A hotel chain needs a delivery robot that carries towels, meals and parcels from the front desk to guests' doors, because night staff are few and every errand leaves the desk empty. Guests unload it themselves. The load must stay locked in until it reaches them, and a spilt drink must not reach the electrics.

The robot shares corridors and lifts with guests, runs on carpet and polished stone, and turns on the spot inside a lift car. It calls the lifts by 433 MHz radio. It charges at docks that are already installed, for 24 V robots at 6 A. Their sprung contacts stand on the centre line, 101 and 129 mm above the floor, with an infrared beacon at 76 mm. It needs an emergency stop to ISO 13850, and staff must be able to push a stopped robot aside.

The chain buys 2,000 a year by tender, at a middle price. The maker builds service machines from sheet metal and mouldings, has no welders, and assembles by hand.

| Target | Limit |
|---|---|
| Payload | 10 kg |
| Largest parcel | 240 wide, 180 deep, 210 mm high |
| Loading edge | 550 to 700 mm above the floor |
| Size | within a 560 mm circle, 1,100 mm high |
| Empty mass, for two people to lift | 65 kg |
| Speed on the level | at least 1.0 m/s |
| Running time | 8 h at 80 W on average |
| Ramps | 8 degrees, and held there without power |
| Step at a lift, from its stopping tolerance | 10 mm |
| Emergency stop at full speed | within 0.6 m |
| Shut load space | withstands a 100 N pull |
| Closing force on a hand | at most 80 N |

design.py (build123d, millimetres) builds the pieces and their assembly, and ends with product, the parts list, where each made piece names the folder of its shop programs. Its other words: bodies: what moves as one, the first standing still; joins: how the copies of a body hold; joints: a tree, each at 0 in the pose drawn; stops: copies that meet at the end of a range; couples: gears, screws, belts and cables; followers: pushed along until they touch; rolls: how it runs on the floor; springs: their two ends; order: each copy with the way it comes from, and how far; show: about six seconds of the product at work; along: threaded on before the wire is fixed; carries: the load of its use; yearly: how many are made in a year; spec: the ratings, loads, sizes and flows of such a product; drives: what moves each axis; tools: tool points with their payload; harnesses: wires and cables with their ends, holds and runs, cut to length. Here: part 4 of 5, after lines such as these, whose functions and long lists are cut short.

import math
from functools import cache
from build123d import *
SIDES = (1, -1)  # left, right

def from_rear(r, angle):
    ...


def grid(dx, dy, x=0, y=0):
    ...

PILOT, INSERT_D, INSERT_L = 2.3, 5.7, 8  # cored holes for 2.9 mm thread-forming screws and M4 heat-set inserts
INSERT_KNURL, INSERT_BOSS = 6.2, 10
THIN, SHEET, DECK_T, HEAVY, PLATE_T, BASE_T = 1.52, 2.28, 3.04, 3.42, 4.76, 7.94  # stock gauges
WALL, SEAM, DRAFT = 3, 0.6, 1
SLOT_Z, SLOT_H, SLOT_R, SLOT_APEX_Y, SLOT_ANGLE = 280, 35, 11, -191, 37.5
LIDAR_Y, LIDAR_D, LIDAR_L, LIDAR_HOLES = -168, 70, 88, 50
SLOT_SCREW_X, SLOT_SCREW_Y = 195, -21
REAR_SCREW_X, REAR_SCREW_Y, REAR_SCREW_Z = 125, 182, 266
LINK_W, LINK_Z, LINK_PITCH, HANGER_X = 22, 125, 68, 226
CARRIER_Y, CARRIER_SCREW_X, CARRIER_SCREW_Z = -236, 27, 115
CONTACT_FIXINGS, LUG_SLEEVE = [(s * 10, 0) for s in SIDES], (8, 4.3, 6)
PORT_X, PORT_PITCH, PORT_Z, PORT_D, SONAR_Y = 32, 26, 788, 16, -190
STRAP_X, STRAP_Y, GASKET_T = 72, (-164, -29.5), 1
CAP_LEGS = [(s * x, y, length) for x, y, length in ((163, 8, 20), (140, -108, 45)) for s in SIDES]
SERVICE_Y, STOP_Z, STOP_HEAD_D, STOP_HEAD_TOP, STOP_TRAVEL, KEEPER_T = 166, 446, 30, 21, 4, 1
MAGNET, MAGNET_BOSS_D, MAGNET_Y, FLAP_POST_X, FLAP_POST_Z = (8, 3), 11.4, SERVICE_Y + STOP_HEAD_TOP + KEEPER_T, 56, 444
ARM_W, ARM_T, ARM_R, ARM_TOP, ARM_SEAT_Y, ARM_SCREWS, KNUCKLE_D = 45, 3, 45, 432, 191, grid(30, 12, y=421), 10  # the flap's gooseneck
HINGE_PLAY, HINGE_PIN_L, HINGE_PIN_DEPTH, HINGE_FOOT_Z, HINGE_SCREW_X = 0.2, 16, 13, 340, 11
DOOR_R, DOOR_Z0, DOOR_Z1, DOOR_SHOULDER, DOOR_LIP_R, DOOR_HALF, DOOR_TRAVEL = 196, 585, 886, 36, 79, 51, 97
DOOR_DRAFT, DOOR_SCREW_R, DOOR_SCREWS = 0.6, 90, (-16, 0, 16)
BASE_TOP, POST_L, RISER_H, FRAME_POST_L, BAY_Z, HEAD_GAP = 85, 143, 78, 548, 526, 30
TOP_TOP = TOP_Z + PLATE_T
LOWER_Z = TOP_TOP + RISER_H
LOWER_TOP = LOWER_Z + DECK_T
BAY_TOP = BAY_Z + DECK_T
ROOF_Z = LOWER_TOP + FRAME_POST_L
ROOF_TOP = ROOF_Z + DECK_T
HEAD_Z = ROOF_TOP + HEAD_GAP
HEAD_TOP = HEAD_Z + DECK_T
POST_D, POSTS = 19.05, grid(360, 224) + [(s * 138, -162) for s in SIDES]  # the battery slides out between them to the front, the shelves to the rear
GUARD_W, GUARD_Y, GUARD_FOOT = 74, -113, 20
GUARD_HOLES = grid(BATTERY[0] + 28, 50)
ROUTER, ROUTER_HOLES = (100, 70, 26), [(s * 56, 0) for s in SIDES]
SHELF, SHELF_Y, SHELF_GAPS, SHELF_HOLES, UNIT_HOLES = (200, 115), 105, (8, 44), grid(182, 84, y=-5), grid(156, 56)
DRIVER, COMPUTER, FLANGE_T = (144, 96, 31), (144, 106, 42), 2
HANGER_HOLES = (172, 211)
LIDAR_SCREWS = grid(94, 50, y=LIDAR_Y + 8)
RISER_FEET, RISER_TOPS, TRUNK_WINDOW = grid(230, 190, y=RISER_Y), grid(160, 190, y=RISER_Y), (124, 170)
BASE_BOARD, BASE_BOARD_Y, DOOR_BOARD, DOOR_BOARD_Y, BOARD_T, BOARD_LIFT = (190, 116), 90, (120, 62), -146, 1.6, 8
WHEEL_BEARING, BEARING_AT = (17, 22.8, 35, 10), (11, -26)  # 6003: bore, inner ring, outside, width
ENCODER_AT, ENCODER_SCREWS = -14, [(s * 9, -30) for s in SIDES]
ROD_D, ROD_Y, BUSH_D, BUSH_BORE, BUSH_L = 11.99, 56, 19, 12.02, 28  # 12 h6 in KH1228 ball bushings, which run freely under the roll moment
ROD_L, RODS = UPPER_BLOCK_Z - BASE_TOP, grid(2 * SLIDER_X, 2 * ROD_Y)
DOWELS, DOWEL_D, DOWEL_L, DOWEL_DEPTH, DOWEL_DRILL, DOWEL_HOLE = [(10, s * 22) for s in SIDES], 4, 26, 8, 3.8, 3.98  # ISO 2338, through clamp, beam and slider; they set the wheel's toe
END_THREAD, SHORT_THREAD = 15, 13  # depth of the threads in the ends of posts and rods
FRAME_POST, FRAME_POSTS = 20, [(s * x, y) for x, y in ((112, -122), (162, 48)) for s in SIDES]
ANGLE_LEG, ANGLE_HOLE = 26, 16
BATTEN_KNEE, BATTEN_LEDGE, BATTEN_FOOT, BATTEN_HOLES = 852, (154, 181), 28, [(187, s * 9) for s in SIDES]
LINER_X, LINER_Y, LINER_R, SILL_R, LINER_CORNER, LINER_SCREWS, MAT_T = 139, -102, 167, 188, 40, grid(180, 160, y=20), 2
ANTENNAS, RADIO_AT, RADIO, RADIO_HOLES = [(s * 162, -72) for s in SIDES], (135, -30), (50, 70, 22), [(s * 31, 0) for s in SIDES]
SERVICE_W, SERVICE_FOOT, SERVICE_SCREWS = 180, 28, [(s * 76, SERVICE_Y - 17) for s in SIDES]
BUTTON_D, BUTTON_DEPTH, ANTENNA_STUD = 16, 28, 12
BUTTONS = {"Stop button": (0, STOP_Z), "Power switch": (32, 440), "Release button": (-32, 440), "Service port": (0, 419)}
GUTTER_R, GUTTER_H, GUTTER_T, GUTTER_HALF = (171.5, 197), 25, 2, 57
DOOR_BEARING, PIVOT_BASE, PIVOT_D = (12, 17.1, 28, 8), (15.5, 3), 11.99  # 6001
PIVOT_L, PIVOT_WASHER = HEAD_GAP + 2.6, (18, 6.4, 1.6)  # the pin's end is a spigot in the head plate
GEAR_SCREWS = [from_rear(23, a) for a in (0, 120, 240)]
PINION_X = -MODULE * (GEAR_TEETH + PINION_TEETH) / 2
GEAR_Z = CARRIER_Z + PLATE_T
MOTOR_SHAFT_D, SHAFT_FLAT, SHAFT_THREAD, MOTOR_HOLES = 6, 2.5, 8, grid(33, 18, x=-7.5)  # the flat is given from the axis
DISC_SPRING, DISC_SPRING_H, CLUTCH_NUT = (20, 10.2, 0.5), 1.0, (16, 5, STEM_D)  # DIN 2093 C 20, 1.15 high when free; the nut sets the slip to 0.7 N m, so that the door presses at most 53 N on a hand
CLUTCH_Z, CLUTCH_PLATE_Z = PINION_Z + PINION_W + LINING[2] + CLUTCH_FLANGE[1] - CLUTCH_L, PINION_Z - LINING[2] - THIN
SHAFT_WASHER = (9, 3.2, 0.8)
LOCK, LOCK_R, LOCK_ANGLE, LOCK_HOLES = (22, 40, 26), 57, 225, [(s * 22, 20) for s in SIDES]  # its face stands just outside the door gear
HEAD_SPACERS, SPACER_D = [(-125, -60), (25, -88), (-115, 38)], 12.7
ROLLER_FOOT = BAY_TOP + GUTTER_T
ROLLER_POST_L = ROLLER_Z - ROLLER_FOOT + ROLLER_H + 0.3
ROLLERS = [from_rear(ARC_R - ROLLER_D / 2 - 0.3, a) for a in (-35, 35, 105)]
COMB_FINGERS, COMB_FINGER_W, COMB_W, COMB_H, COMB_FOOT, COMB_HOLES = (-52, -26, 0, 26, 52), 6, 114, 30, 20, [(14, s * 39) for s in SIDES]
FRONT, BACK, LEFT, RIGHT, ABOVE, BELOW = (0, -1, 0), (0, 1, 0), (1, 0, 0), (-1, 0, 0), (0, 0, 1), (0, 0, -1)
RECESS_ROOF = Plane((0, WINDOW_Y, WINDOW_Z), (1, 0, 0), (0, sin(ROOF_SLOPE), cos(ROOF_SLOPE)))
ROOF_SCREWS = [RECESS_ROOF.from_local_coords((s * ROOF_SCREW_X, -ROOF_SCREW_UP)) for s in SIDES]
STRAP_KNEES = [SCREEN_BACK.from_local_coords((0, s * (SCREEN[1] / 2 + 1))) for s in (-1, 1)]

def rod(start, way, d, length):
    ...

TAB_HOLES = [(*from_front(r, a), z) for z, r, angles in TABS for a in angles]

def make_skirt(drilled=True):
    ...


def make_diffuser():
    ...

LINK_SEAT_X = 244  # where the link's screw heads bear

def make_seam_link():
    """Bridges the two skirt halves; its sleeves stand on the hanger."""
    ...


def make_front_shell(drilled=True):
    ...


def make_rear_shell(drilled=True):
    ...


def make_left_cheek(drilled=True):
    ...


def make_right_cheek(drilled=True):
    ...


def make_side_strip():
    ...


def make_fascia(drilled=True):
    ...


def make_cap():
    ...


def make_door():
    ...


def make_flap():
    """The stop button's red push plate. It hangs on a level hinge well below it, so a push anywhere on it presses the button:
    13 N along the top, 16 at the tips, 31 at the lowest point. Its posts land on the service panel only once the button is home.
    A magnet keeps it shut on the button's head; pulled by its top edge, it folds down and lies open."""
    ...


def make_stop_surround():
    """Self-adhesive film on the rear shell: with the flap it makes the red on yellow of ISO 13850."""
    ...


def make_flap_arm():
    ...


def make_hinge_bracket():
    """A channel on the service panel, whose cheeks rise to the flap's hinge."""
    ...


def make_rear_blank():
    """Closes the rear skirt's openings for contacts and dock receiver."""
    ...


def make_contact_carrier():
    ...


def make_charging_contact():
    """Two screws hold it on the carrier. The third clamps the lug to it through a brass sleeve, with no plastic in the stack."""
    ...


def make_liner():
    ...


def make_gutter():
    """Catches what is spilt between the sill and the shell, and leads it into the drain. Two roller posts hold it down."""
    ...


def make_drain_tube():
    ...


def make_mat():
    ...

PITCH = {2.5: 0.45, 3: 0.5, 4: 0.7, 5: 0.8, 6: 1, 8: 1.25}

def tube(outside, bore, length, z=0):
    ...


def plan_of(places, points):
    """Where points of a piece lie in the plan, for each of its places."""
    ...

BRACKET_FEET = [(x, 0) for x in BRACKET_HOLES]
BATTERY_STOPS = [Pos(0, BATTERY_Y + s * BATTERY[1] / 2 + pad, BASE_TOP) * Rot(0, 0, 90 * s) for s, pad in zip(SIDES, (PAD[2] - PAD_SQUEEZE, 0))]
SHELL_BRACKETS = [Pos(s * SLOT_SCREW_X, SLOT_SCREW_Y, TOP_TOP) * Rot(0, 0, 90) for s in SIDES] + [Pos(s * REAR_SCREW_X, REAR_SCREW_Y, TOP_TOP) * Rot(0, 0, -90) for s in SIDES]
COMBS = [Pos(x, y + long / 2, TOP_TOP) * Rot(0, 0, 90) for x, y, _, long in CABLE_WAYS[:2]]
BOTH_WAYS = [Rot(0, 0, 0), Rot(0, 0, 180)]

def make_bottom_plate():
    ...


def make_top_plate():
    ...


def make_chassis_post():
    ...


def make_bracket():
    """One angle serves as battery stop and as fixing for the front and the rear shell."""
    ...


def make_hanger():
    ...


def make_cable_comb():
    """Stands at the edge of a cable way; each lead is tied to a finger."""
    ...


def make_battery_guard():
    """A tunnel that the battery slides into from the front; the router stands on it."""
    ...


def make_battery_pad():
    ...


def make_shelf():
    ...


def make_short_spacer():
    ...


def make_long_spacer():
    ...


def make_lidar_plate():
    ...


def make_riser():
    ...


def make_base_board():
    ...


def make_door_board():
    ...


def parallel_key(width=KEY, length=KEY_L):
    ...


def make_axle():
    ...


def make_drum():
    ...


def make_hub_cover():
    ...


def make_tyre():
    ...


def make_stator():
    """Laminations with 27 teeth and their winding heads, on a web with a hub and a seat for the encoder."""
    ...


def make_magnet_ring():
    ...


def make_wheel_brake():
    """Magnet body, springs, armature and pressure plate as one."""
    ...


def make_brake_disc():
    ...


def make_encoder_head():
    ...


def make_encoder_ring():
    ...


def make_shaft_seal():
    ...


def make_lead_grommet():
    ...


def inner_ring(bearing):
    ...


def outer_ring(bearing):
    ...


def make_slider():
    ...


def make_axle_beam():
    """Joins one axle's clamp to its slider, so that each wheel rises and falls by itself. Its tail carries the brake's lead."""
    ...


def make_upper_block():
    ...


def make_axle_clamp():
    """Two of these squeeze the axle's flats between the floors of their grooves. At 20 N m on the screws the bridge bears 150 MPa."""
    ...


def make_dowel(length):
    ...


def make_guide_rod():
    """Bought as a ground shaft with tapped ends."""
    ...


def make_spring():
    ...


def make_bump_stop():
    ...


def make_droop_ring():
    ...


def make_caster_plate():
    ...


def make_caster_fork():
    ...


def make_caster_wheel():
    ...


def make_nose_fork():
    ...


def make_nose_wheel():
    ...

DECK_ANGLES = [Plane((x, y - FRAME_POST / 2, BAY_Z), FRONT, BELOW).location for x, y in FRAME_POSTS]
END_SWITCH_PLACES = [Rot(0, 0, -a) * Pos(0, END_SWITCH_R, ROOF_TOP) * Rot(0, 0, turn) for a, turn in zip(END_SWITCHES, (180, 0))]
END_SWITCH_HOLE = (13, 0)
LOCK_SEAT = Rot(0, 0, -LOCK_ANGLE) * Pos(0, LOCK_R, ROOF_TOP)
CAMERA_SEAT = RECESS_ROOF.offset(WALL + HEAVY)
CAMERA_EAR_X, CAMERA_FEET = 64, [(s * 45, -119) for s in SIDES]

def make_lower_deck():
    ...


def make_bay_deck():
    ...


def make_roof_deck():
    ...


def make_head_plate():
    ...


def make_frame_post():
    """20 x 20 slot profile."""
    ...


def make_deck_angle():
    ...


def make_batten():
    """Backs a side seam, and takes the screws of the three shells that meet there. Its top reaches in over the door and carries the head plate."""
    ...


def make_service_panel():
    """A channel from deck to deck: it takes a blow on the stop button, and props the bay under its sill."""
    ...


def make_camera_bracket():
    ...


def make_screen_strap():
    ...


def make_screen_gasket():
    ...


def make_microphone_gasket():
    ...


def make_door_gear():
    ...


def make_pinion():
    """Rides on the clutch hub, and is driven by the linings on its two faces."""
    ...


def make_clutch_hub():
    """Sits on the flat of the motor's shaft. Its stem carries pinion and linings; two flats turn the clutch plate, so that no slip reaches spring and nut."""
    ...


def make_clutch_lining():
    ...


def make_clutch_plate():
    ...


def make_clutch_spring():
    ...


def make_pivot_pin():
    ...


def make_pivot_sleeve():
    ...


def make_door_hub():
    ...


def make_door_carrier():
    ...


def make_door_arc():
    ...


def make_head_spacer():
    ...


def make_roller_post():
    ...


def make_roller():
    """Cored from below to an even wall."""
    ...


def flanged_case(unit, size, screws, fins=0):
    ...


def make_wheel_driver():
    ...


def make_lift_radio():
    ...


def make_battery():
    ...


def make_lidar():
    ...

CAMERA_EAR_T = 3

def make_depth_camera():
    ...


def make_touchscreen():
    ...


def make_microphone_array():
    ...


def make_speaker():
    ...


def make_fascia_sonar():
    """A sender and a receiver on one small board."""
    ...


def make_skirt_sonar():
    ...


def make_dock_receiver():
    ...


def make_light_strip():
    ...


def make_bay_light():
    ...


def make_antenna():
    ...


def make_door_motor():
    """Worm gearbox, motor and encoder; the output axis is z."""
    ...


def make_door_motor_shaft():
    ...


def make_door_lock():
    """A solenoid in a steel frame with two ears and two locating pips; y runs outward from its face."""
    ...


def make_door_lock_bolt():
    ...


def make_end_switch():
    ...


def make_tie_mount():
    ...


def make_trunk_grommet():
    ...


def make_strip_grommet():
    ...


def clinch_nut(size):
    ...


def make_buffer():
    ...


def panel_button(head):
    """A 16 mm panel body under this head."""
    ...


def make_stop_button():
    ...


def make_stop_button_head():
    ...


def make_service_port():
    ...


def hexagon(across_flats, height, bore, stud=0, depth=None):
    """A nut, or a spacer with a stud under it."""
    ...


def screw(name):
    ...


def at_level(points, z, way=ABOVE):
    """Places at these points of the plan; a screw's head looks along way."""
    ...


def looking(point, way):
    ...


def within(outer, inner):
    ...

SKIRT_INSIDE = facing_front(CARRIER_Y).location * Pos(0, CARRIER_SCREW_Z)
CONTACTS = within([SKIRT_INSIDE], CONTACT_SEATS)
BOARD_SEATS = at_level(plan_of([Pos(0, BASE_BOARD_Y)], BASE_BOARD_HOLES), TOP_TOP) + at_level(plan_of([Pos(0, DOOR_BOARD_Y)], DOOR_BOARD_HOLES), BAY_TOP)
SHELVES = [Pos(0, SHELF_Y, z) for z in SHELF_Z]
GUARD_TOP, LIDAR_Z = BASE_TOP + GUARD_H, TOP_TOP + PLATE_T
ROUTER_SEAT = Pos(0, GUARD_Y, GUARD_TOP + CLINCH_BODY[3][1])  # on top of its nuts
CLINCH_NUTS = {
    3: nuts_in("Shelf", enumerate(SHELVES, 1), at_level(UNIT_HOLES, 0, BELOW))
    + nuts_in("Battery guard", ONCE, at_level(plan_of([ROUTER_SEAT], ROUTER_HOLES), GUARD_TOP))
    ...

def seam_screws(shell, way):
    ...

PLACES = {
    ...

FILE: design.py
    "Guard screw": at_level(plan_of([Pos(0, GUARD_Y)], GUARD_HOLES), BASE_TOP + THIN),
    "Bracket screw": within(BATTERY_STOPS + SHELL_BRACKETS, at_level(BRACKET_FEET, SHEET)),
    "Unit screw": within(SHELVES, at_level(UNIT_HOLES, THIN + FLANGE_T)) + within([ROUTER_SEAT], at_level(ROUTER_HOLES, FLANGE_T)) + within([Pos(*RADIO_AT, LOWER_TOP)], at_level(RADIO_HOLES, FLANGE_T)),
    "Shelf screw": within(SHELVES[1:], at_level(SHELF_HOLES, THIN)),
    "Hanger screw": at_level([(s * x, 0) for s in SIDES for x in HANGER_HOLES], TOP_TOP),
    "Lidar screw": at_level(grid(LIDAR_HOLES, LIDAR_HOLES, y=LIDAR_Y), TOP_TOP, BELOW),
    "Lidar plate screw": at_level(LIDAR_SCREWS, LIDAR_Z),
    "Comb screw": within(COMBS, at_level(COMB_HOLES, THIN)),
    "Board screw": within(BOARD_SEATS, [Pos(0, 0, BOARD_LIFT + BOARD_T)]),
    "Riser screw": at_level(RISER_FEET, TOP_TOP + SHEET) + at_level(RISER_TOPS, LOWER_TOP),
    "Post screw": at_level(FRAME_POSTS, LOWER_Z, BELOW) + at_level(FRAME_POSTS, ROOF_TOP),
    "Angle screw": [looking((x, y + FRAME_POST / 2, BAY_Z - ANGLE_HOLE), BACK) for x, y in FRAME_POSTS],
    "Deck screw": at_level(plan_of(DECK_ANGLES, [(ANGLE_HOLE, 0)]), BAY_TOP),
    "Panel screw": at_level(SERVICE_SCREWS, LOWER_TOP + SHEET) + at_level(SERVICE_SCREWS, BAY_TOP),
    "Hinge screw": [looking((s * HINGE_SCREW_X, SERVICE_Y + SHEET, HINGE_FOOT_Z), BACK) for s in SIDES],
    "Flap screw": [looking((x, ARM_SEAT_Y - ARM_T, z), FRONT) for x, z in ARM_SCREWS],
    "Batten screw": at_level(plan_of(BOTH_WAYS, BATTEN_HOLES), BAY_TOP + HEAVY),
    "Roller screw": at_level(ROLLERS, BAY_Z, BELOW) + at_level(ROLLERS, ROLLER_FOOT + ROLLER_POST_L + 0.8),
    "Liner screw": at_level(LINER_SCREWS, BAY_TOP + WALL),
    "Pivot screw": at_level([(0, 0)], ROOF_Z, BELOW) + [Pos(0, 0, HEAD_TOP + PIVOT_WASHER[2])],
    "Spacer screw": at_level(HEAD_SPACERS, ROOF_Z, BELOW) + at_level(HEAD_SPACERS, HEAD_TOP),
    "Switch screw": within(END_SWITCH_PLACES, [Pos(*END_SWITCH_HOLE, 7)]),
    "Gear screw": at_level(GEAR_SCREWS, GEAR_Z + WALL),
    "Door screw": at_level([from_rear(DOOR_SCREW_R, a) for a in DOOR_SCREWS], DOOR_Z1),
    "Motor screw": at_level(plan_of([Pos(PINION_X, 0)], MOTOR_HOLES), HEAD_Z, BELOW),
    "Pinion screw": at_level([(PINION_X, 0)], CLUTCH_Z - SHAFT_WASHER[2], BELOW),
    "Lock screw": within([LOCK_SEAT], at_level(LOCK_HOLES, FLANGE_T)),
    "Camera screw": within([CAMERA_SEAT.location], [Pos(s * CAMERA_EAR_X, 0, CAMERA_EAR_T) for s in SIDES]),
    "Camera foot screw": at_level(CAMERA_FEET, ROOF_TOP + HEAVY),
    "Contact screw": within(CONTACTS, at_level([(0, 0)], -LUG_SLEEVE[2], BELOW)),
    "Contact fixing screw": within(CONTACTS, at_level(CONTACT_FIXINGS, -WALL, BELOW)),
    "Carrier screw": within(BOTH_WAYS, within([SKIRT_INSIDE], at_level([(s * CARRIER_SCREW_X, 0) for s in SIDES], -WALL, BELOW))),
    "Skirt screw": within(BOTH_WAYS, [Pos(x, y, z + WALL) for x, y, z in TAB_HOLES[:2]]) + within(BOTH_WAYS, [looking(at, BELOW) for at in TAB_HOLES[2:]]),
    "Link screw": within(BOTH_WAYS, [looking((LINK_SEAT_X, 0, LINK_Z + s * LINK_PITCH / 2), LEFT) for s in SIDES]),
    "Rear shell screw": [looking((s * REAR_SCREW_X, REAR_SCREW_Y - SHEET, REAR_SCREW_Z), FRONT) for s in SIDES],
    "Slot screw": [looking((s * SLOT_SCREW_X, SLOT_SCREW_Y - WALL, SLOT_Z), FRONT) for s in SIDES],
    "Seam screw": seam_screws("rear", 1) + seam_screws("cheek", 1) + seam_screws("front", -1),
    "Sonar screw": [looking((s * PORT_X, SONAR_Y + BOARD_T, PORT_Z), BACK) for s in SIDES],
    "Fascia screw": [looking(at, -RECESS_ROOF.z_dir) for at in ROOF_SCREWS],
    "Strap screw": [looking((s * STRAP_X, y, knee.Z - THIN), BELOW) for s in SIDES for y, knee in zip(STRAP_Y, STRAP_KNEES)],
    "Cap screw": at_level([(x, y) for x, y, _ in CAP_LEGS[:2]], HEAD_Z - HEAVY, BELOW) + at_level([(x, y) for x, y, _ in CAP_LEGS[2:]], HEAD_Z, BELOW),
}


def copies(piece, name):
    return [place * piece for place in PLACES[name]]


if __name__ == "__main__":
    assembly = Compound(children=[
        *copies(make_bottom_plate(), "Bottom plate"),  # Bottom plate
        *copies(make_top_plate(), "Top plate"),  # Top plate
        *copies(make_chassis_post(), "Chassis post"),  # Chassis post
        *copies(make_caster_plate(), "Caster plate"),  # Caster plate
        *copies(make_caster_fork(), "Caster fork"),  # Caster fork
        *copies(make_caster_wheel(), "Caster wheel"),  # Caster wheel
        *copies(make_nose_fork(), "Nose fork"),  # Nose fork
        *copies(make_nose_wheel(), "Nose wheel"),  # Nose wheel
        *copies(make_guide_rod(), "Guide rod"),  # Guide rod
        *copies(make_droop_ring(), "Droop ring"),  # Droop ring
        *copies(make_bump_stop(), "Bump stop"),  # Bump stop
        *copies(make_spring(), "Spring"),  # Spring
        *copies(make_upper_block(), "Upper block"),  # Upper block
        *copies(make_slider(), "Slider"),  # Slider
        *copies(tube(BUSH_D + 0.04, BUSH_BORE, BUSH_L), "Guide bush"),  # Guide bush
        *copies(make_axle_beam(), "Axle beam"),  # Axle beam
        *copies(make_axle_clamp(), "Axle clamp"),  # Axle clamp
        *copies(make_dowel(DOWEL_L), "Clamp dowel"),  # Clamp dowel
        *copies(make_axle(), "Axle"),  # Axle
        *copies(make_stator(), "Stator"),  # Stator
        *copies(parallel_key(), "Stator key"),  # Stator key
        *copies(make_magnet_ring(), "Magnet ring"),  # Magnet ring
        *copies(make_wheel_brake(), "Wheel brake"),  # Wheel brake
        *copies(make_brake_disc(), "Brake disc"),  # Brake disc
        *copies(make_encoder_head(), "Encoder head"),  # Encoder head
        *copies(make_encoder_ring(), "Encoder ring"),  # Encoder ring
        *copies(inner_ring(WHEEL_BEARING), "Wheel bearing inner"),  # Wheel bearing inner
        *copies(outer_ring(WHEEL_BEARING), "Wheel bearing outer"),  # Wheel bearing outer
        *copies(make_shaft_seal(), "Shaft seal"),  # Shaft seal
        *copies(make_lead_grommet(), "Lead grommet"),  # Lead grommet
        *copies(make_drum(), "Drum"),  # Drum
        *copies(make_hub_cover(), "Hub cover"),  # Hub cover
        *copies(make_tyre(), "Tyre"),  # Tyre
        *copies(make_battery_pad(), "Battery pad"),  # Battery pad
        *copies(make_battery(), "Battery"),  # Battery
        *copies(make_battery_guard(), "Battery guard"),  # Battery guard
        *copies(make_bracket(), "Bracket"),  # Bracket
        *copies(flanged_case("Router", ROUTER, ROUTER_HOLES), "Router"),  # Router
        *copies(make_short_spacer(), "Short spacer"),  # Short spacer
        *copies(make_long_spacer(), "Long spacer"),  # Long spacer
        *copies(make_shelf(), "Shelf"),  # Shelf
        *copies(make_wheel_driver(), "Wheel driver"),  # Wheel driver
        *copies(flanged_case("Computer", COMPUTER, UNIT_HOLES, 13), "Computer"),  # Computer
        *copies(make_hanger(), "Hanger"),  # Hanger
        *copies(make_lidar_plate(), "Lidar plate"),  # Lidar plate
        *copies(make_lidar(), "Lidar"),  # Lidar
        *copies(hexagon(5, BOARD_LIFT, 3, 5, 6.5), "Board spacer"),  # Board spacer
        *copies(make_base_board(), "Base board"),  # Base board
        *copies(make_door_board(), "Door board"),  # Door board
        *copies(make_tie_mount(), "Tie mount"),  # Tie mount
        *copies(make_cable_comb(), "Cable comb"),  # Cable comb
        *copies(make_riser(), "Riser"),  # Riser
        *copies(make_lower_deck(), "Lower deck"),  # Lower deck
        *copies(make_frame_post(), "Frame post"),  # Frame post

        *copies(make_deck_angle(), "Deck angle"),  # Deck angle
        *copies(make_bay_deck(), "Bay deck"),  # Bay deck
        *copies(make_trunk_grommet(), "Trunk grommet"),  # Trunk grommet
        *copies(make_roof_deck(), "Roof deck"),  # Roof deck
        *copies(make_head_plate(), "Head plate"),  # Head plate
        *copies(make_head_spacer(), "Head spacer"),  # Head spacer
        *copies(make_batten(), "Batten"),  # Batten
        *copies(make_service_panel(), "Service panel"),  # Service panel
        *copies(make_stop_button(), "Stop button"),  # Stop button
        *copies(make_stop_button_head(), "Stop button head"),  # Stop button head
        *copies(rod((0, 0, 0), ABOVE, STOP_HEAD_D - 2, KEEPER_T), "Magnet keeper"),  # Magnet keeper
        *copies(panel_button([(6.5, 2), (6.5, 4), (0, 4.5)]), "Power switch"),  # Power switch
        *copies(panel_button([(6.5, 2), (6.5, 4), (0, 4.5)]), "Release button"),  # Release button
        *copies(make_service_port(), "Service port"),  # Service port
        *copies(hexagon(19, 3, BUTTON_D), "Panel nut"),  # Panel nut
        *copies(make_lift_radio(), "Lift radio"),  # Lift radio
        *copies(make_antenna(), "Antenna"),  # Antenna
        *copies(hexagon(13, 4, 8), "Antenna nut"),  # Antenna nut
        *copies(make_liner(), "Liner"),  # Liner
        *copies(make_mat(), "Mat"),  # Mat
        *copies(make_bay_light(), "Bay light"),  # Bay light
        *copies(make_gutter(), "Gutter"),  # Gutter
        *copies(make_drain_tube(), "Drain tube"),  # Drain tube
        *copies(tube(12, 4.3, GUTTER_T), "Post washer"),  # Post washer
        *copies(make_roller_post(), "Roller post"),  # Roller post
        *copies(make_roller(), "Roller"),  # Roller
        *copies(tube(9, 4.3, 0.8), "Roller washer"),  # Roller washer
        *copies(make_pivot_pin(), "Pivot pin"),  # Pivot pin
        *copies(make_pivot_sleeve(), "Pivot sleeve"),  # Pivot sleeve
        *copies(tube(*PIVOT_WASHER), "Pivot washer"),  # Pivot washer
        *copies(inner_ring(DOOR_BEARING), "Door bearing inner"),  # Door bearing inner
        *copies(outer_ring(DOOR_BEARING), "Door bearing outer"),  # Door bearing outer
        *copies(make_door_hub(), "Door hub"),  # Door hub
        *copies(make_door_carrier(), "Door carrier"),  # Door carrier
        *copies(make_door_gear(), "Door gear"),  # Door gear
        *copies(make_pinion(), "Pinion"),  # Pinion
        *copies(make_clutch_hub(), "Clutch hub"),  # Clutch hub
        *copies(make_clutch_lining(), "Clutch lining"),  # Clutch lining
        *copies(make_clutch_plate(), "Clutch plate"),  # Clutch plate
        *copies(make_clutch_spring(), "Clutch spring"),  # Clutch spring
        *copies(hexagon(*CLUTCH_NUT), "Clutch nut"),  # Clutch nut
        *copies(tube(*SHAFT_WASHER), "Shaft washer"),  # Shaft washer
        *copies(make_door_lock(), "Door lock"),  # Door lock
        *copies(make_door_lock_bolt(), "Door lock bolt"),  # Door lock bolt
        *copies(make_door_motor(), "Door motor"),  # Door motor
        *copies(make_door_motor_shaft(), "Door motor shaft"),  # Door motor shaft
        *copies(make_end_switch(), "End switch"),  # End switch
        *copies(make_buffer(), "Buffer"),  # Buffer
        *copies(make_door(), "Door"),  # Door
        *copies(make_door_arc(), "Door arc"),  # Door arc
        *copies(make_camera_bracket(), "Camera bracket"),  # Camera bracket
        *copies(make_depth_camera(), "Depth camera"),  # Depth camera
        *copies(make_skirt(), "Skirt"),  # Skirt
        *copies(make_light_strip(), "Light strip"),  # Light strip
        *copies(make_diffuser(), "Diffuser"),  # Diffuser
        *copies(make_skirt_sonar(), "Skirt sonar"),  # Skirt sonar
        *copies(make_dock_receiver(), "Dock receiver"),  # Dock receiver
        *copies(make_contact_carrier(), "Contact carrier"),  # Contact carrier
        *copies(make_charging_contact(), "Charging contact"),  # Charging contact
        *copies(tube(*LUG_SLEEVE), "Lug sleeve"),  # Lug sleeve
        *copies(make_rear_blank(), "Rear blank"),  # Rear blank
        *copies(make_seam_link(), "Seam link"),  # Seam link
        *copies(make_front_shell(), "Front shell"),  # Front shell
        *copies(make_rear_shell(), "Rear shell"),  # Rear shell
        *copies(tube(INSERT_D, 4, INSERT_L, -INSERT_L), "Shell insert"),  # Shell insert
        *copies(make_left_cheek(), "Left cheek"),  # Left cheek
        *copies(make_right_cheek(), "Right cheek"),  # Right cheek
        *copies(make_side_strip(), "Side strip"),  # Side strip
        *copies(make_strip_grommet(), "Strip grommet"),  # Strip grommet
        *copies(make_stop_surround(), "Stop surround"),  # Stop surround
        *copies(make_flap(), "Flap"),  # Flap
        *copies(rod((0, 0, 0), ABOVE, *MAGNET), "Flap magnet"),  # Flap magnet
        *copies(make_flap_arm(), "Flap arm"),  # Flap arm
        *copies(make_hinge_bracket(), "Hinge bracket"),  # Hinge bracket
        *copies(make_dowel(HINGE_PIN_L), "Hinge pin"),  # Hinge pin
        *copies(make_fascia(), "Fascia"),  # Fascia
        *copies(make_fascia_sonar(), "Fascia sonar"),  # Fascia sonar
        *copies(make_cap(), "Cap"),  # Cap
        *copies(tube(INSERT_D, 4, INSERT_L, -INSERT_L), "Cap insert"),  # Cap insert
        *copies(hexagon(7, CAP_LEGS[0][2], 4, 6, 11), "Short cap leg"),  # Short cap leg
        *copies(hexagon(7, CAP_LEGS[2][2], 4, 6, 11), "Long cap leg"),  # Long cap leg
        *copies(make_screen_gasket(), "Screen gasket"),  # Screen gasket
        *copies(make_touchscreen(), "Touchscreen"),  # Touchscreen
        *copies(make_screen_strap(), "Screen strap"),  # Screen strap
        *copies(make_speaker(), "Speaker"),  # Speaker
        *copies(make_microphone_gasket(), "Microphone gasket"),  # Microphone gasket
        *copies(make_microphone_array(), "Microphone array"),  # Microphone array
        *copies(clinch_nut(3), "Clinch nut M3"),  # Clinch nut M3
        *copies(clinch_nut(4), "Clinch nut M4"),  # Clinch nut M4
        *copies(clinch_nut(5), "Clinch nut M5"),  # Clinch nut M5
        *copies(screw("ISO7380 M6x10"), "Caster screw"),  # Caster screw
        *copies(screw("ISO7380 M5x10"), "Nose screw"),  # Nose screw
        *copies(screw("ISO7380 M6x20"), "Bottom screw"),  # Bottom screw
        *copies(screw("ISO7380 M6x16"), "Top screw"),  # Top screw
        *copies(screw("ISO10642 M6x25"), "Rod screw"),  # Rod screw
        *copies(screw("ISO4762 M6x60"), "Beam screw"),  # Beam screw
        *copies(screw("ISO4762 M8x60"), "Clamp screw"),  # Clamp screw
        *copies(screw("ISO7380 M3x8"), "Hub screw"),  # Hub screw
        *copies(screw("ISO7380 M2.5x6"), "Encoder screw"),  # Encoder screw
        *copies(screw("ISO7380 M4x6"), "Guard screw"),  # Guard screw
        *copies(screw("ISO7380 M4x8"), "Bracket screw"),  # Bracket screw
        *copies(screw("ISO7380 M3x5"), "Unit screw"),  # Unit screw
        *copies(screw("ISO4762 M5x60"), "Shelf screw"),  # Shelf screw
        *copies(screw("ISO7380 M4x10"), "Hanger screw"),  # Hanger screw
        *copies(screw("ISO7380 M3x10"), "Lidar screw"),  # Lidar screw
        *copies(screw("ISO7380 M4x10"), "Lidar plate screw"),  # Lidar plate screw
        *copies(screw("ISO7380 M3x6"), "Comb screw"),  # Comb screw
        *copies(screw("ISO7380 M3x6"), "Board screw"),  # Board screw
        *copies(screw("ISO7380 M5x8"), "Riser screw"),  # Riser screw
        *copies(screw("ISO7380 M5x16"), "Post screw"),  # Post screw
        *copies(screw("ISO7380 M5x25"), "Angle screw"),  # Angle screw
        *copies(screw("ISO7380 M5x8"), "Deck screw"),  # Deck screw
        *copies(screw("ISO7380 M4x8"), "Panel screw"),  # Panel screw
        *copies(screw("ISO7380 M4x8"), "Hinge screw"),  # Hinge screw
        *copies(screw("TAPPING 2.9x9.5"), "Flap screw"),  # Flap screw
        *copies(screw("ISO7380 M4x10"), "Batten screw"),  # Batten screw
        *copies(screw("ISO7380 M4x12"), "Roller screw"),  # Roller screw
        *copies(screw("ISO10642 M3x8"), "Liner screw"),  # Liner screw
        *copies(screw("ISO7380 M6x12"), "Pivot screw"),  # Pivot screw
        *copies(screw("ISO7380 M5x12"), "Spacer screw"),  # Spacer screw
        *copies(screw("ISO7380 M3x12"), "Switch screw"),  # Switch screw
        *copies(screw("ISO7380 M4x14"), "Gear screw"),  # Gear screw
        *copies(screw("ISO7380 M4x8"), "Door screw"),  # Door screw
        *copies(screw("ISO7380 M3x8"), "Motor screw"),  # Motor screw
        *copies(screw("ISO7380 M3x6"), "Pinion screw"),  # Pinion screw
        *copies(screw("ISO7380 M4x8"), "Lock screw"),  # Lock screw
        *copies(screw("ISO7380 M3x6"), "Camera screw"),  # Camera screw
        *copies(screw("ISO7380 M4x10"), "Camera foot screw"),  # Camera foot screw
        *copies(screw("ISO7380 M4x14"), "Contact screw"),  # Contact screw
        *copies(screw("ISO7380 M3x8"), "Contact fixing screw"),  # Contact fixing screw
        *copies(screw("TAPPING 2.9x9.5"), "Carrier screw"),  # Carrier screw
        *copies(screw("ISO7380 M4x8"), "Skirt screw"),  # Skirt screw
        *copies(screw("ISO7380 M4x25"), "Link screw"),  # Link screw
        *copies(screw("ISO7380 M4x8"), "Rear shell screw"),  # Rear shell screw
        *copies(screw("ISO7380 M4x8"), "Slot screw"),  # Slot screw
        *copies(screw("ISO10642 M3x6"), "Seam screw"),  # Seam screw
        *copies(screw("TAPPING 2.9x9.5"), "Sonar screw"),  # Sonar screw
        *copies(screw("ISO7380 M3x6"), "Fascia screw"),  # Fascia screw
        *copies(screw("TAPPING 2.9x8"), "Strap screw"),  # Strap screw
        *copies(screw("ISO7380 M4x12"), "Cap screw"),  # Cap screw
    ])


# ---------------------------------------------------------------- the list of pieces

def made(folder, material, finish):
    return {"folder": folder, "material": material, "finish": finish}


def bought(name, finish, grams, **more):
    return {"bought": name, "finish": finish, "grams": grams, **more}


def thread(d, start, length, male=False):
    """Along the piece's z."""
    return {"male": male, "d": d, "pitch": PITCH.get(d, 1), "from": list(start), "to": [start[0], start[1], start[2] + length]}


def cap_leg(length):
    return bought(f"hex spacer M4 x {length}, male-female", "brass", round(0.3 * length), material="brass C360", threads=[thread(4, (0, 0, length), -11), thread(4, (0, 0, 0), -6, True)])


ALUMINIUM, SHEET_STEEL, WHITE = "aluminium 6061-T6", "galvanised steel DX51D", "#f1f0ec paint"
CASTER = "swivel plate castor 63 mm, polyurethane tread, 40 kg"
NOSE_CASTER = "fixed plate castor 50 mm, 73 high, polyurethane tread, 40 kg"
WHEEL_BRAKE = "spring-applied power-off brake for hub motors, 84 x 22.5, 6 N m, coil 24 V 11 W"
HUB_MOTOR = "frameless outer-rotor BLDC motor 128 x 24, 27 slots, 30 poles, three Hall sensors in the stator, 24 V 150 W, 5.5 N m rated, 14 peak"
DOOR_MOTOR = "worm gear motor 24 V 6 W, 150:1, 40 rpm, 0.4 N m, with Hall encoder"
DOOR_LOCK = "solenoid lock 24 V 5 W, sprung shut, 6 mm stroke, pulls 3 N, bears 1000 N sideways"
STOP_BUTTON = "latching emergency stop button 16 mm, flat 30 mm head, turn to release, two break contacts, 24 V 3 A"
INSERT = bought(f"heat-set insert M4 x {INSERT_L}, knurl {INSERT_KNURL}, for a {INSERT_D} hole", "brass", 0.9, material="brass C360", threads=[thread(4, (0, 0, 0), -INSERT_L)])
BUTTON_THREAD = [thread(BUTTON_D, (0, 0, 0), -12, True)]

# Every machine screw comes with a nylon locking patch
PIECES = {
    "Bottom plate": made("bottom_plate", "mild steel S235", "black paint"),
    "Top plate": made("top_plate", "mild steel S235", "black paint"),
    "Chassis post": made("chassis_post", ALUMINIUM, "aluminium"),
    "Caster plate": bought(CASTER, "zinc steel", 150, material="steel DC01"),
    "Caster fork": bought(CASTER, "zinc steel", 130, material="steel DC01"),
    "Caster wheel": bought(CASTER, "grey plastic", 110),
    "Nose fork": bought(NOSE_CASTER, "zinc steel", 75, material="steel DC01"),
    "Nose wheel": bought(NOSE_CASTER, "grey plastic", 40),
    "Guide rod": bought("ground and hardened shaft 12 x 130.3, both ends tapped M6", "steel", 108, material="hardened shaft steel", threads=[thread(6, (0, 0, 0), END_THREAD), thread(6, (0, 0, ROD_L), -END_THREAD)]),
    "Droop ring": made("droop_ring", "rubber EPDM", "black rubber"),
    "Bump stop": made("bump_stop", "rubber EPDM", "black rubber"),
    "Spring": made("spring", "spring steel", "blackened steel"),
    "Upper block": made("upper_block", ALUMINIUM, "aluminium"),
    "Slider": made("slider", ALUMINIUM, "aluminium"),
    "Guide bush": bought("linear ball bushing KH1228, sealed, 12 x 19 x 28", "steel", 18),
    "Axle beam": made("axle_beam", "structural steel S355", "zinc steel"),
    "Axle clamp": made("axle_clamp", ALUMINIUM, "aluminium"),
    "Clamp dowel": {"bought": "ISO2338 4x26"},
    "Axle": made("axle", "steel C45", "steel"),
    "Stator": bought(HUB_MOTOR, "copper", 1350, threads=[thread(2.5, (x, y, ENCODER_AT), 7) for x, y in ENCODER_SCREWS]),
    "Stator key": bought("parallel key DIN 6885 A 4 x 4 x 8", "steel", 0.9, material="steel C45"),
    "Magnet ring": bought(HUB_MOTOR, "steel", 480),
    "Wheel brake": bought(WHEEL_BRAKE, "zinc steel", 580),
    "Brake disc": bought(WHEEL_BRAKE, "dark grey plastic", 30),
    "Encoder head": bought("incremental magnetic encoder read head 5 V, 4096 counts", "green plastic", 4),
    "Encoder ring": bought("magnetic pole ring 52 x 43 x 5.8", "black plastic", 14),
    "Wheel bearing inner": {"bought": "BEARING 6003"},
    "Wheel bearing outer": {"bought": "BEARING 6003"},
    "Shaft seal": bought("radial shaft seal 17 x 28 x 5", "black rubber", 4, material="rubber NBR"),
    "Lead grommet": bought("cable strain-relief bush for an 8 mm bore", "black rubber", 0.6, material="rubber EPDM"),
    "Drum": made("drum", "aluminium A380", "aluminium"),
    "Hub cover": made("hub_cover", "aluminium A380", "aluminium"),
    "Tyre": made("tyre", "rubber NR", "dark grey rubber"),
    "Battery pad": made("battery_pad", "foam", "black foam"),
    "Battery": bought("lithium battery pack 24 V 30 Ah with protection board, CAN gauge, thermistor and pull strap", "blue plastic", 5500),
    "Battery guard": made("battery_guard", SHEET_STEEL, "zinc steel"),
    "Bracket": made("bracket", SHEET_STEEL, "zinc steel"),
    "Router": bought("4G and Wi-Fi router 12 V 4 W", "black paint", 260),
    "Short spacer": made("short_spacer", ALUMINIUM, "aluminium"),
    "Long spacer": made("long_spacer", ALUMINIUM, "aluminium"),
    "Shelf": made("shelf", SHEET_STEEL, "zinc steel"),
    "Wheel driver": bought("two-channel hub servo driver 24 V, 2 x 15 A, 30 A peak, CAN, with enable and free-wheel inputs", "black paint", 450),
    "Computer": bought("fanless navigation computer with inertial unit, 12 V 18 W", "dark grey paint", 1050),
    "Hanger": made("hanger", SHEET_STEEL, "zinc steel"),
    "Lidar plate": made("lidar_plate", ALUMINIUM, "aluminium"),
    "Lidar": bought("scanning lidar 25 m, 270 degrees, Ethernet, 12 V 4 W", "black plastic", 300, threads=[thread(3, (x, y, 0), 7) for x, y in grid(LIDAR_HOLES, LIDAR_HOLES)]),
    "Board spacer": bought("hex spacer M3 x 8, male-female", "brass", 1.3, material="brass C360", threads=[thread(3, (0, 0, BOARD_LIFT), -6.5), thread(3, (0, 0, 0), -5, True)]),
    "Base board": made("base_board", "FR4", "green plastic"),
    "Door board": made("door_board", "FR4", "green plastic"),
    "Tie mount": bought("self-adhesive cable tie mount 19 x 19", "white plastic", 0.8, material="PA6"),
    "Cable comb": made("cable_comb", "ABS", "black plastic"),
    "Riser": made("riser", SHEET_STEEL, "zinc steel"),
    "Lower deck": made("lower_deck", SHEET_STEEL, "zinc steel"),
    "Frame post": made("frame_post", "aluminium 6063-T6", "aluminium"),
    "Deck angle": made("deck_angle", SHEET_STEEL, "zinc steel"),
    "Bay deck": made("bay_deck", SHEET_STEEL, "zinc steel"),
    "Trunk grommet": bought("open cable grommet for a 28 mm hole in 3 mm sheet", "black rubber", 2.5, material="rubber EPDM"),
    "Roof deck": made("roof_deck", ALUMINIUM, "white paint"),
    "Head plate": made("head_plate", ALUMINIUM, "aluminium"),
    "Head spacer": made("head_spacer", ALUMINIUM, "aluminium"),
    "Batten": made("batten", SHEET_STEEL, "zinc steel"),
    "Service panel": made("service_panel", SHEET_STEEL, "zinc steel"),
    "Stop button": bought(STOP_BUTTON, "black plastic", 16, threads=BUTTON_THREAD),
    "Stop button head": bought(STOP_BUTTON, "red plastic", 6),
    "Magnet keeper": bought("self-adhesive steel disc 28 x 1", "red paint", 4.8, material="steel DC01"),
    "Power switch": bought("latching push switch 16 mm, 24 V 3 A", "steel", 16, threads=BUTTON_THREAD),
    "Release button": bought("momentary push button 16 mm, 24 V 3 A", "steel", 16, threads=BUTTON_THREAD),
    "Service port": bought("USB-C panel feed-through 16 mm, a socket at each end", "black plastic", 14, threads=BUTTON_THREAD),
    "Panel nut": bought("panel nut M16 x 1", "steel", 3, material="brass C360", threads=[thread(BUTTON_D, (0, 0, 0), 3)]),
    "Lift radio": bought("433 MHz lift radio with whip aerial, 5 V 0.5 W", "black plastic", 110),
    "Antenna": bought("screw-mount 4G and Wi-Fi antenna with an SMA socket in its stud", "black plastic", 25, threads=[thread(8, (0, 0, 0), -ANTENNA_STUD, True)]),
    "Antenna nut": {"bought": "ISO4035 M8"},
    "Liner": made("liner", "ABS", "white plastic"),
    "Mat": made("mat", "silicone", "grey rubber"),
    "Bay light": bought("LED bar 200 mm, 12 V 2 W, self-adhesive", "white plastic", 15),
    "Gutter": made("gutter", "ABS", "white plastic"),
    "Drain tube": made("drain_tube", "ABS", "white plastic"),
    "Post washer": bought("spacer washer 4.3 x 12 x 2", "zinc steel", 1.5, material="steel DC01"),
    "Roller post": made("roller_post", "free-cutting steel 11SMnPb30", "zinc steel"),
    "Roller": made("roller", "acetal (POM)", "white plastic"),
    "Roller washer": {"bought": "ISO7089 M4"},
    "Pivot pin": made("pivot_pin", "free-cutting steel 11SMnPb30", "steel"),
    "Pivot sleeve": made("pivot_sleeve", ALUMINIUM, "aluminium"),
    "Pivot washer": bought("large washer 6.4 x 18 x 1.6, DIN 9021", "zinc steel", 2.8, material="steel DC01"),
    "Door bearing inner": {"bought": "BEARING 6001"},
    "Door bearing outer": {"bought": "BEARING 6001"},
    "Door hub": made("door_hub", ALUMINIUM, "aluminium"),
    "Door carrier": made("door_carrier", "mild steel S235", "zinc steel"),
    "Door gear": made("door_gear", "PBT-GF30", "black plastic"),
    "Pinion": made("pinion", "steel C45", "steel"),
    "Clutch hub": made("clutch_hub", "free-cutting steel 11SMnPb30", "steel"),
    "Clutch lining": made("clutch_lining", "phenolic laminate", "brown plastic"),
    "Clutch plate": made("clutch_plate", "steel DC01", "blackened steel"),
    "Clutch spring": bought("disc spring DIN 2093 C 20 x 10.2 x 0.5, 1.15 mm free", "blackened steel", 0.9, material="spring steel"),
    "Clutch nut": {"bought": "ISO4035 M10x0.75"},  # set against a torque gauge, and secured with thread lock
    "Shaft washer": bought("large washer 3.2 x 9 x 0.8, DIN 9021", "zinc steel", 0.3, material="steel DC01"),
    "Door lock": bought(DOOR_LOCK, "zinc steel", 100),
    "Door lock bolt": bought(DOOR_LOCK, "steel", 29),
    "Door motor": bought(DOOR_MOTOR, "steel", 165, threads=[thread(3, (x, y, 0), 7) for x, y in MOTOR_HOLES]),
    "Door motor shaft": bought(DOOR_MOTOR, "steel", 15, threads=[thread(3, (0, 0, CLUTCH_Z - HEAD_TOP), SHAFT_THREAD)]),
    "End switch": bought("inductive proximity sensor 12 V, NPN, 4 mm range", "orange plastic", 8),
    "Buffer": bought("buffer 10 x 18 with M4 stud", "black plastic", 3, threads=[thread(4, (0, 0, 0), -4, True)]),
    "Door": made("door", "PC", "#0c0c12 plastic"),
    "Door arc": made("door_arc", SHEET_STEEL, "zinc steel"),
    "Camera bracket": made("camera_bracket", SHEET_STEEL, "black paint"),
    "Depth camera": bought("depth camera, USB, 5 V 2.5 W", "black plastic", 85),
    "Skirt": made("skirt", "ABS", WHITE),
    "Light strip": bought("blue LED strip 12 V 3 W, 715 mm, self-adhesive", "#3c64ff plastic", 25),
    "Diffuser": made("diffuser", "PC", "#6486ff plastic"),
    "Skirt sonar": bought("ultrasonic range sensor 18 mm in a soft sleeve, 5 V", "white plastic", 12),
    "Dock receiver": bought("infrared dock receiver 8 mm, 5 V", "dark grey plastic", 2),
    "Contact carrier": made("contact_carrier", "PC-ABS V0", "black plastic"),
    "Charging contact": made("charging_contact", "brass C360", "nickel"),
    "Lug sleeve": bought("brass spacer 8 x 4.3 x 6, nickel plated", "nickel", 1.8, material="brass C360"),
    "Rear blank": made("rear_blank", "ABS", "white plastic"),
    "Seam link": made("seam_link", "ABS", "black plastic"),
    "Front shell": made("front_shell", "ABS", WHITE),
    "Rear shell": made("rear_shell", "ABS", WHITE),
    "Shell insert": INSERT,
    "Left cheek": made("left_cheek", "ABS", WHITE),
    "Right cheek": made("right_cheek", "ABS", WHITE),
    "Side strip": made("side_strip", "ABS", "black plastic"),
    "Strip grommet": bought("rubber grommet, 3 mm bore, for a 6 mm hole in a 2 mm wall", "black rubber", 0.2, material="rubber EPDM"),
    "Stop surround": made("stop_surround", "PC", "#f7c600 plastic"),
    "Flap": made("flap", "ABS", "#c1121c paint"),  # the emergency stop's red
    "Flap magnet": {"bought": "MAGNET 8x3"},
    "Flap arm": made("flap_arm", "aluminium 6063-T6", "aluminium"),
    "Hinge bracket": made("hinge_bracket", SHEET_STEEL, "zinc steel"),
    "Hinge pin": {"bought": "ISO2338 4x16"},
    "Fascia": made("fascia", "PC-ABS", WHITE),
    "Fascia sonar": bought("ultrasonic range module, sender and receiver, 5 V", "dark grey plastic", 9),
    "Cap": made("cap", "PC-ABS", WHITE),
    "Cap insert": INSERT,
    "Short cap leg": cap_leg(CAP_LEGS[0][2]),
    "Long cap leg": cap_leg(CAP_LEGS[2][2]),
    "Screen gasket": made("screen_gasket", "foam", "black foam"),
    "Touchscreen": bought("7 inch touchscreen computer with audio amplifier, 12 V 8 W", "#16222e plastic", 380),
    "Screen strap": made("screen_strap", SHEET_STEEL, "zinc steel"),
    "Speaker": bought("loudspeaker 45 mm, 4 ohm 3 W", "black plastic", 35),
    "Microphone gasket": made("microphone_gasket", "foam", "black foam"),
    "Microphone array": bought("seven-microphone array, USB, 5 V", "black plastic", 25),
    "Clinch nut M3": {"bought": "CLINCH M3"},
    "Clinch nut M4": {"bought": "CLINCH M4"},
    "Clinch nut M5": {"bought": "CLINCH M5"},
    "Caster screw": {"bought": "ISO7380 M6x10"},
    "Nose screw": {"bought": "ISO7380 M5x10"},
    "Bottom screw": {"bought": "ISO7380 M6x20"},
    "Top screw": {"bought": "ISO7380 M6x16"},
    "Rod screw": {"bought": "ISO10642 M6x25"},
    "Beam screw": {"bought": "ISO4762 M6x60"},
    "Clamp screw": {"bought": "ISO4762 M8x60"},
    "Hub screw": {"bought": "ISO7380 M3x8"},
    "Encoder screw": {"bought": "ISO7380 M2.5x6"},
    "Guard screw": {"bought": "ISO7380 M4x6"},
    "Bracket screw": {"bought": "ISO7380 M4x8"},
    "Unit screw": {"bought": "ISO7380 M3x5"},
    "Shelf screw": {"bought": "ISO4762 M5x60"},
    "Hanger screw": {"bought": "ISO7380 M4x10"},
    "Lidar screw": {"bought": "ISO7380 M3x10"},
    "Lidar plate screw": {"bought": "ISO7380 M4x10"},
    "Comb screw": {"bought": "ISO7380 M3x6"},
    "Board screw": {"bought": "ISO7380 M3x6"},
    "Riser screw": {"bought": "ISO7380 M5x8"},
    "Post screw": {"bought": "ISO7380 M5x16"},
    "Angle screw": {"bought": "ISO7380 M5x25"},
    "Deck screw": {"bought": "ISO7380 M5x8"},
    "Panel screw": {"bought": "ISO7380 M4x8"},
    "Hinge screw": {"bought": "ISO7380 M4x8"},
    "Flap screw": {"bought": "TAPPING 2.9x9.5"},
    "Batten screw": {"bought": "ISO7380 M4x10"},
    "Roller screw": {"bought": "ISO7380 M4x12"},
    "Liner screw": {"bought": "ISO10642 M3x8"},
    "Pivot screw": {"bought": "ISO7380 M6x12"},
    "Spacer screw": {"bought": "ISO7380 M5x12"},
    "Switch screw": {"bought": "ISO7380 M3x12"},
    "Gear screw": {"bought": "ISO7380 M4x14"},
    "Door screw": {"bought": "ISO7380 M4x8"},
    "Motor screw": {"bought": "ISO7380 M3x8"},
    "Pinion screw": {"bought": "ISO7380 M3x6"},
    "Lock screw": {"bought": "ISO7380 M4x8"},
    "Camera screw": {"bought": "ISO7380 M3x6"},
    "Camera foot screw": {"bought": "ISO7380 M4x10"},
    "Contact screw": {"bought": "ISO7380 M4x14"},
    "Contact fixing screw": {"bought": "ISO7380 M3x8"},
    "Carrier screw": {"bought": "TAPPING 2.9x9.5"},
    "Skirt screw": {"bought": "ISO7380 M4x8"},
    "Link screw": {"bought": "ISO7380 M4x25", "finish": "zinc steel"},
    "Rear shell screw": {"bought": "ISO7380 M4x8"},
    "Slot screw": {"bought": "ISO7380 M4x8"},
    "Seam screw": {"bought": "ISO10642 M3x6"},
    "Sonar screw": {"bought": "TAPPING 2.9x9.5"},
    "Fascia screw": {"bought": "ISO7380 M3x6", "finish": "zinc steel"},
    "Strap screw": {"bought": "TAPPING 2.9x8"},
    "Cap screw": {"bought": "ISO7380 M4x12"},
}


# ---------------------------------------------------------------- order of assembly

def each(name, *numbers):
    """These copies of a piece, or all of them."""
    return [f"{name}-{k}" for k in numbers or range(1, len(PLACES[name]) + 1)]


def put(names, way=ABOVE, travel=60):
    return [{"put": [names] if isinstance(names, str) else names, "from": [round(v, 5) for v in way], "travel": travel}]


def drive_in(name, *numbers, travel=25, sense=1):
    """Each copy comes along its own axis; those that come the same way share a step."""
    ways = {}
    for copy in each(name, *numbers):
        axis = Plane(PLACES[name][int(copy.rpartition("-")[2]) - 1]).z_dir * sense
        ways.setdefault(tuple(round(v, 5) for v in axis), []).append(copy)
    return [step for way, names in ways.items() for step in put(names, way, travel)]


def group(name, first, *steps):
    return [{"group": name, "steps": [{"put": [first]}, *sum(steps, [])]}]


def press_nuts(copy):
    return [step for size, nuts in CLINCH_NUTS.items() if (numbers := [k for k, (sheet, _) in enumerate(nuts, 1) if sheet == copy])
            for step in drive_in(f"Clinch nut M{size}", *numbers, travel=6)]


def put_with_nuts(names, way=ABOVE, travel=60):
    """Each sheet gets its clinch nuts under the press, and then goes on."""
    return [step for copy in names for step in group(f"{copy} with nuts", copy, press_nuts(copy)) + put(f"@{copy} with nuts", way, travel)]


def bearing(name, k):
    return [f"{name} inner-{k}", f"{name} outer-{k}"]


def carriage_group(k, side):
    pair = (2 * k - 1, 2 * k)
    slider = group(f"slider {k}", f"Slider-{k}", put(each("Guide bush", 4 * k - 3, 4 * k - 1), BELOW, 35), put(each("Guide bush", 4 * k - 2, 4 * k), ABOVE, 35))
    return group(f"{side} carriage", f"Axle beam-{k}", put(each("Clamp dowel", *pair), BELOW, 30), slider, put(f"@slider {k}"), drive_in("Beam screw", *pair, travel=70),
                 put(f"Axle clamp-{pair[0]}", BELOW, 20))


def carriage_steps():
    return sum([
        carriage_group(1, "left"), carriage_group(2, "right"),
        put(each("Guide rod")), put(each("Droop ring"), ABOVE, 140), put("@left carriage", ABOVE, 160), put("@right carriage", ABOVE, 160),
        drive_in("Bottom screw", *(len(POSTS) + n for n in range(1, 5))),  # the carriages set the rods' pitch, and a bar in both clamps' grooves their line, before these are tightened
        put(each("Spring"), ABOVE, 90), put(each("Bump stop"), ABOVE, 70), put(each("Upper block")), drive_in("Rod screw", travel=30)], [])


def wheel_steps(k, side):
    out, inward, pair = (SIDES[k - 1], 0, 0), (-SIDES[k - 1], 0, 0), (2 * k - 1, 2 * k)
    return sum([
        group(f"{side} rotor", f"Drum-{k}", put(bearing("Wheel bearing", pair[0]), inward), put(f"Magnet ring-{k}", inward), put(f"Tyre-{k}", out)),
        group(f"{side} cover", f"Hub cover-{k}", put(bearing("Wheel bearing", pair[1]), out), put(f"Shaft seal-{k}", inward, 15), put(f"Encoder ring-{k}", out, 15)),
        group(f"{side} wheel", f"Axle-{k}", put(f"Stator key-{k}", ABOVE, 15), put(f"Stator-{k}", out), put(f"Encoder head-{k}", inward), drive_in("Encoder screw", *pair), put(f"Lead grommet-{k}", inward, 15),
              put(f"@{side} rotor", out), put(f"@{side} cover", inward),  # a guided ram holds the rotor true against its magnets
              drive_in("Hub screw", *range(6 * k - 5, 6 * k + 1)), put([f"Wheel brake-{k}", f"Brake disc-{k}"], inward)),
        put(f"@{side} wheel", BELOW, 180), put(f"Axle clamp-{pair[1]}", BELOW), drive_in("Clamp screw", *pair, travel=55)], [])


def skirt_steps(k, side, *fittings, last=()):
    out = (0, -SIDES[k - 1], 0)
    return group(f"{side} skirt", f"Skirt-{k}", put(f"Light strip-{k}", out, 250), put(f"Diffuser-{k}", ABOVE, 40), put(f"Skirt sonar-{k}", out, 30), *fittings,
                 drive_in("Carrier screw", 2 * k - 1, 2 * k), *last) + put(f"@{side} skirt", out, 260)


ORDER = sum([
    [{"put": ["Bottom plate-1"]}],
    *[put([f"Caster {part}-{k}" for part in ("plate", "fork", "wheel")], BELOW) for k in range(1, 5)], drive_in("Caster screw", travel=90),
    put(["Nose fork-1", "Nose wheel-1"], BELOW), drive_in("Nose screw", travel=90),
    put(each("Chassis post")), drive_in("Bottom screw", *range(1, len(POSTS) + 1)), drive_in("Tie mount", 1, 2),
    put("Bracket-1"), drive_in("Bracket screw", 1, 2), put(each("Battery pad", 1, 2)),
    carriage_steps(), wheel_steps(1, "left"), wheel_steps(2, "right"),
    put_with_nuts(each("Battery guard"), ABOVE, 150), drive_in("Guard screw"), put("Router-1"), drive_in("Unit screw", 9, 10),
    put(each("Short spacer")), put_with_nuts(each("Shelf", 1), ABOVE, 150), put("Wheel driver-1", ABOVE, 150), drive_in("Unit screw", 1, 2, 3, 4),
    put(each("Long spacer")), put_with_nuts(each("Shelf", 2), ABOVE, 100), drive_in("Shelf screw", travel=70), put("Computer-1", ABOVE, 100), drive_in("Unit screw", 5, 6, 7, 8),
    group("top plate", "Top plate-1", put_with_nuts(each("Hanger"), BELOW), drive_in("Hanger screw"), drive_in("Tie mount", 3, 4, 5)), put("@top plate", ABOVE, 160), drive_in("Top screw"),
    group("battery", "Battery-1", put("Battery pad-3"), put("Battery pad-4", BACK)), put("@battery", FRONT, 220), put("Bracket-2", FRONT, 80), drive_in("Bracket screw", 3, 4),
    group("lidar", "Lidar plate-1", put("Lidar-1"), drive_in("Lidar screw")), put("@lidar"), drive_in("Lidar plate screw"),
    put(each("Cable comb")), drive_in("Comb screw"), drive_in("Board spacer", *range(1, 7)), put("Base board-1"), drive_in("Board screw", *range(1, 7)),
    put_with_nuts(each("Bracket", 3, 4)), put(each("Bracket", 5, 6)), drive_in("Bracket screw", *range(5, 13)),
    group("contacts", "Contact carrier-1", put(each("Charging contact"), FRONT), drive_in("Contact fixing screw")),
    skirt_steps(1, "front", put("Dock receiver-1", FRONT, 20), put("@contacts", BACK, 30), last=[put(each("Lug sleeve"), BACK), drive_in("Contact screw")]),  # wired on the bench
    skirt_steps(2, "rear", put("Rear blank-1", FRONT, 30)),
    drive_in("Skirt screw"), put("Seam link-1", LEFT), put("Seam link-2", RIGHT), drive_in("Link screw", travel=35),
    put_with_nuts(each("Riser"), ABOVE, 90), drive_in("Riser screw", 1, 2, 3, 4),
    group("frame", "Lower deck-1", press_nuts("Lower deck-1"), put(each("Frame post")), drive_in("Post screw", 1, 2, 3, 4), put_with_nuts(each("Deck angle"), FRONT, 30),
          drive_in("Angle screw", travel=30)),
    put("@frame"), drive_in("Riser screw", 5, 6, 7, 8), put("Lift radio-1", ABOVE, 30), drive_in("Tie mount", 12), drive_in("Unit screw", 11, 12),
    group("service panel", "Service panel-1", press_nuts("Service panel-1"), drive_in("Tie mount", 6),
          *[put([f"{part}-1" for part in PIECES if part.startswith(name)], BACK, 40) + put(f"Panel nut-{k}", FRONT, 35) for k, name in enumerate(BUTTONS, 1)], put("Magnet keeper-1", BACK),
          group("flap", "Flap arm-1", put("Hinge bracket-1", BELOW), drive_in("Hinge pin"), put("Flap-1", BACK), drive_in("Flap screw"), put("Flap magnet-1", FRONT, 15)),
          put("@flap", BACK), drive_in("Hinge screw")),
    put("@service panel"), drive_in("Panel screw", 1, 2),
    group("bay deck", "Bay deck-1", press_nuts("Bay deck-1"), put("Trunk grommet-1", ABOVE, 15), put(["Gutter-1", "Post washer-1"]), put("Drain tube-1", BELOW, 20),
          put(each("Roller post")), drive_in("Roller screw", 1, 2, 3),
          put(each("Roller")), put(each("Roller washer")), drive_in("Roller screw", 4, 5, 6),
          put(each("Antenna")), drive_in("Antenna nut"), drive_in("Board spacer", *range(7, 11)), put("Door board-1"), drive_in("Board screw", *range(7, 11)),
          put(each("Batten")), drive_in("Batten screw")),
    put("@bay deck", ABOVE, 460), drive_in("Deck screw"), drive_in("Panel screw", 3, 4),
    put("Liner-1", ABOVE, 340), drive_in("Liner screw"), drive_in("Tie mount", 10, 11), put("Mat-1", ABOVE, 340),
    group("camera", "Camera bracket-1", put("Depth camera-1", RECESS_ROOF.z_dir), drive_in("Camera screw")),
    group("roof", "Roof deck-1", press_nuts("Roof deck-1"), put(["Pivot pin-1", *each("Head spacer"), *each("End switch"), *each("Buffer")]),
          drive_in("Pivot screw", 1), drive_in("Spacer screw", 1, 2, 3), put(["Door lock-1", "Door lock bolt-1"]), drive_in("Lock screw"),
          drive_in("Switch screw"), drive_in("Tie mount", 7, 8, 9), put("Bay light-1", BELOW), put("@camera"), drive_in("Camera foot screw")),
    put("@roof"), drive_in("Post screw", 5, 6, 7, 8),
    group("leaf", "Door-1", put("Door arc-1", FRONT, 80)),
    group("door", "Door hub-1", put(bearing("Door bearing", 1), BELOW), put(bearing("Door bearing", 2), BELOW), put("Door carrier-1"), put("Door gear-1"), drive_in("Gear screw"),
          put("@leaf", ABOVE, 310), drive_in("Door screw")),
    put("@door", ABOVE, 340), put("Pivot sleeve-1"),
    group("clutch", "Clutch hub-1", *[put(copy, BELOW, 25) for copy in ("Clutch lining-1", "Pinion-1", "Clutch lining-2", "Clutch plate-1", "Clutch spring-1", "Clutch nut-1")]),
    group("door drive", "Head plate-1", put(["Door motor-1", "Door motor shaft-1"]), drive_in("Motor screw"), drive_in("Tie mount", 13),
          put("@clutch", BELOW), put("Shaft washer-1", BELOW), drive_in("Pinion screw", travel=8)),
    [{"put": ["@door drive"], "path": [[0, 0, PIVOT_L - HEAD_GAP + 0.2], [-4, 0, 0], [0, 0, 60]]}],  # lowered beside the gear, slid into mesh, and dropped onto the spigot
    put("Pivot washer-1"), drive_in("Pivot screw", 2), drive_in("Spacer screw", 4, 5, 6),
    group("rear shell", "Rear shell-1", drive_in("Shell insert"), put(["Left cheek-1", "Right cheek-1"], ABOVE, 20), put("Stop surround-1", BACK)),
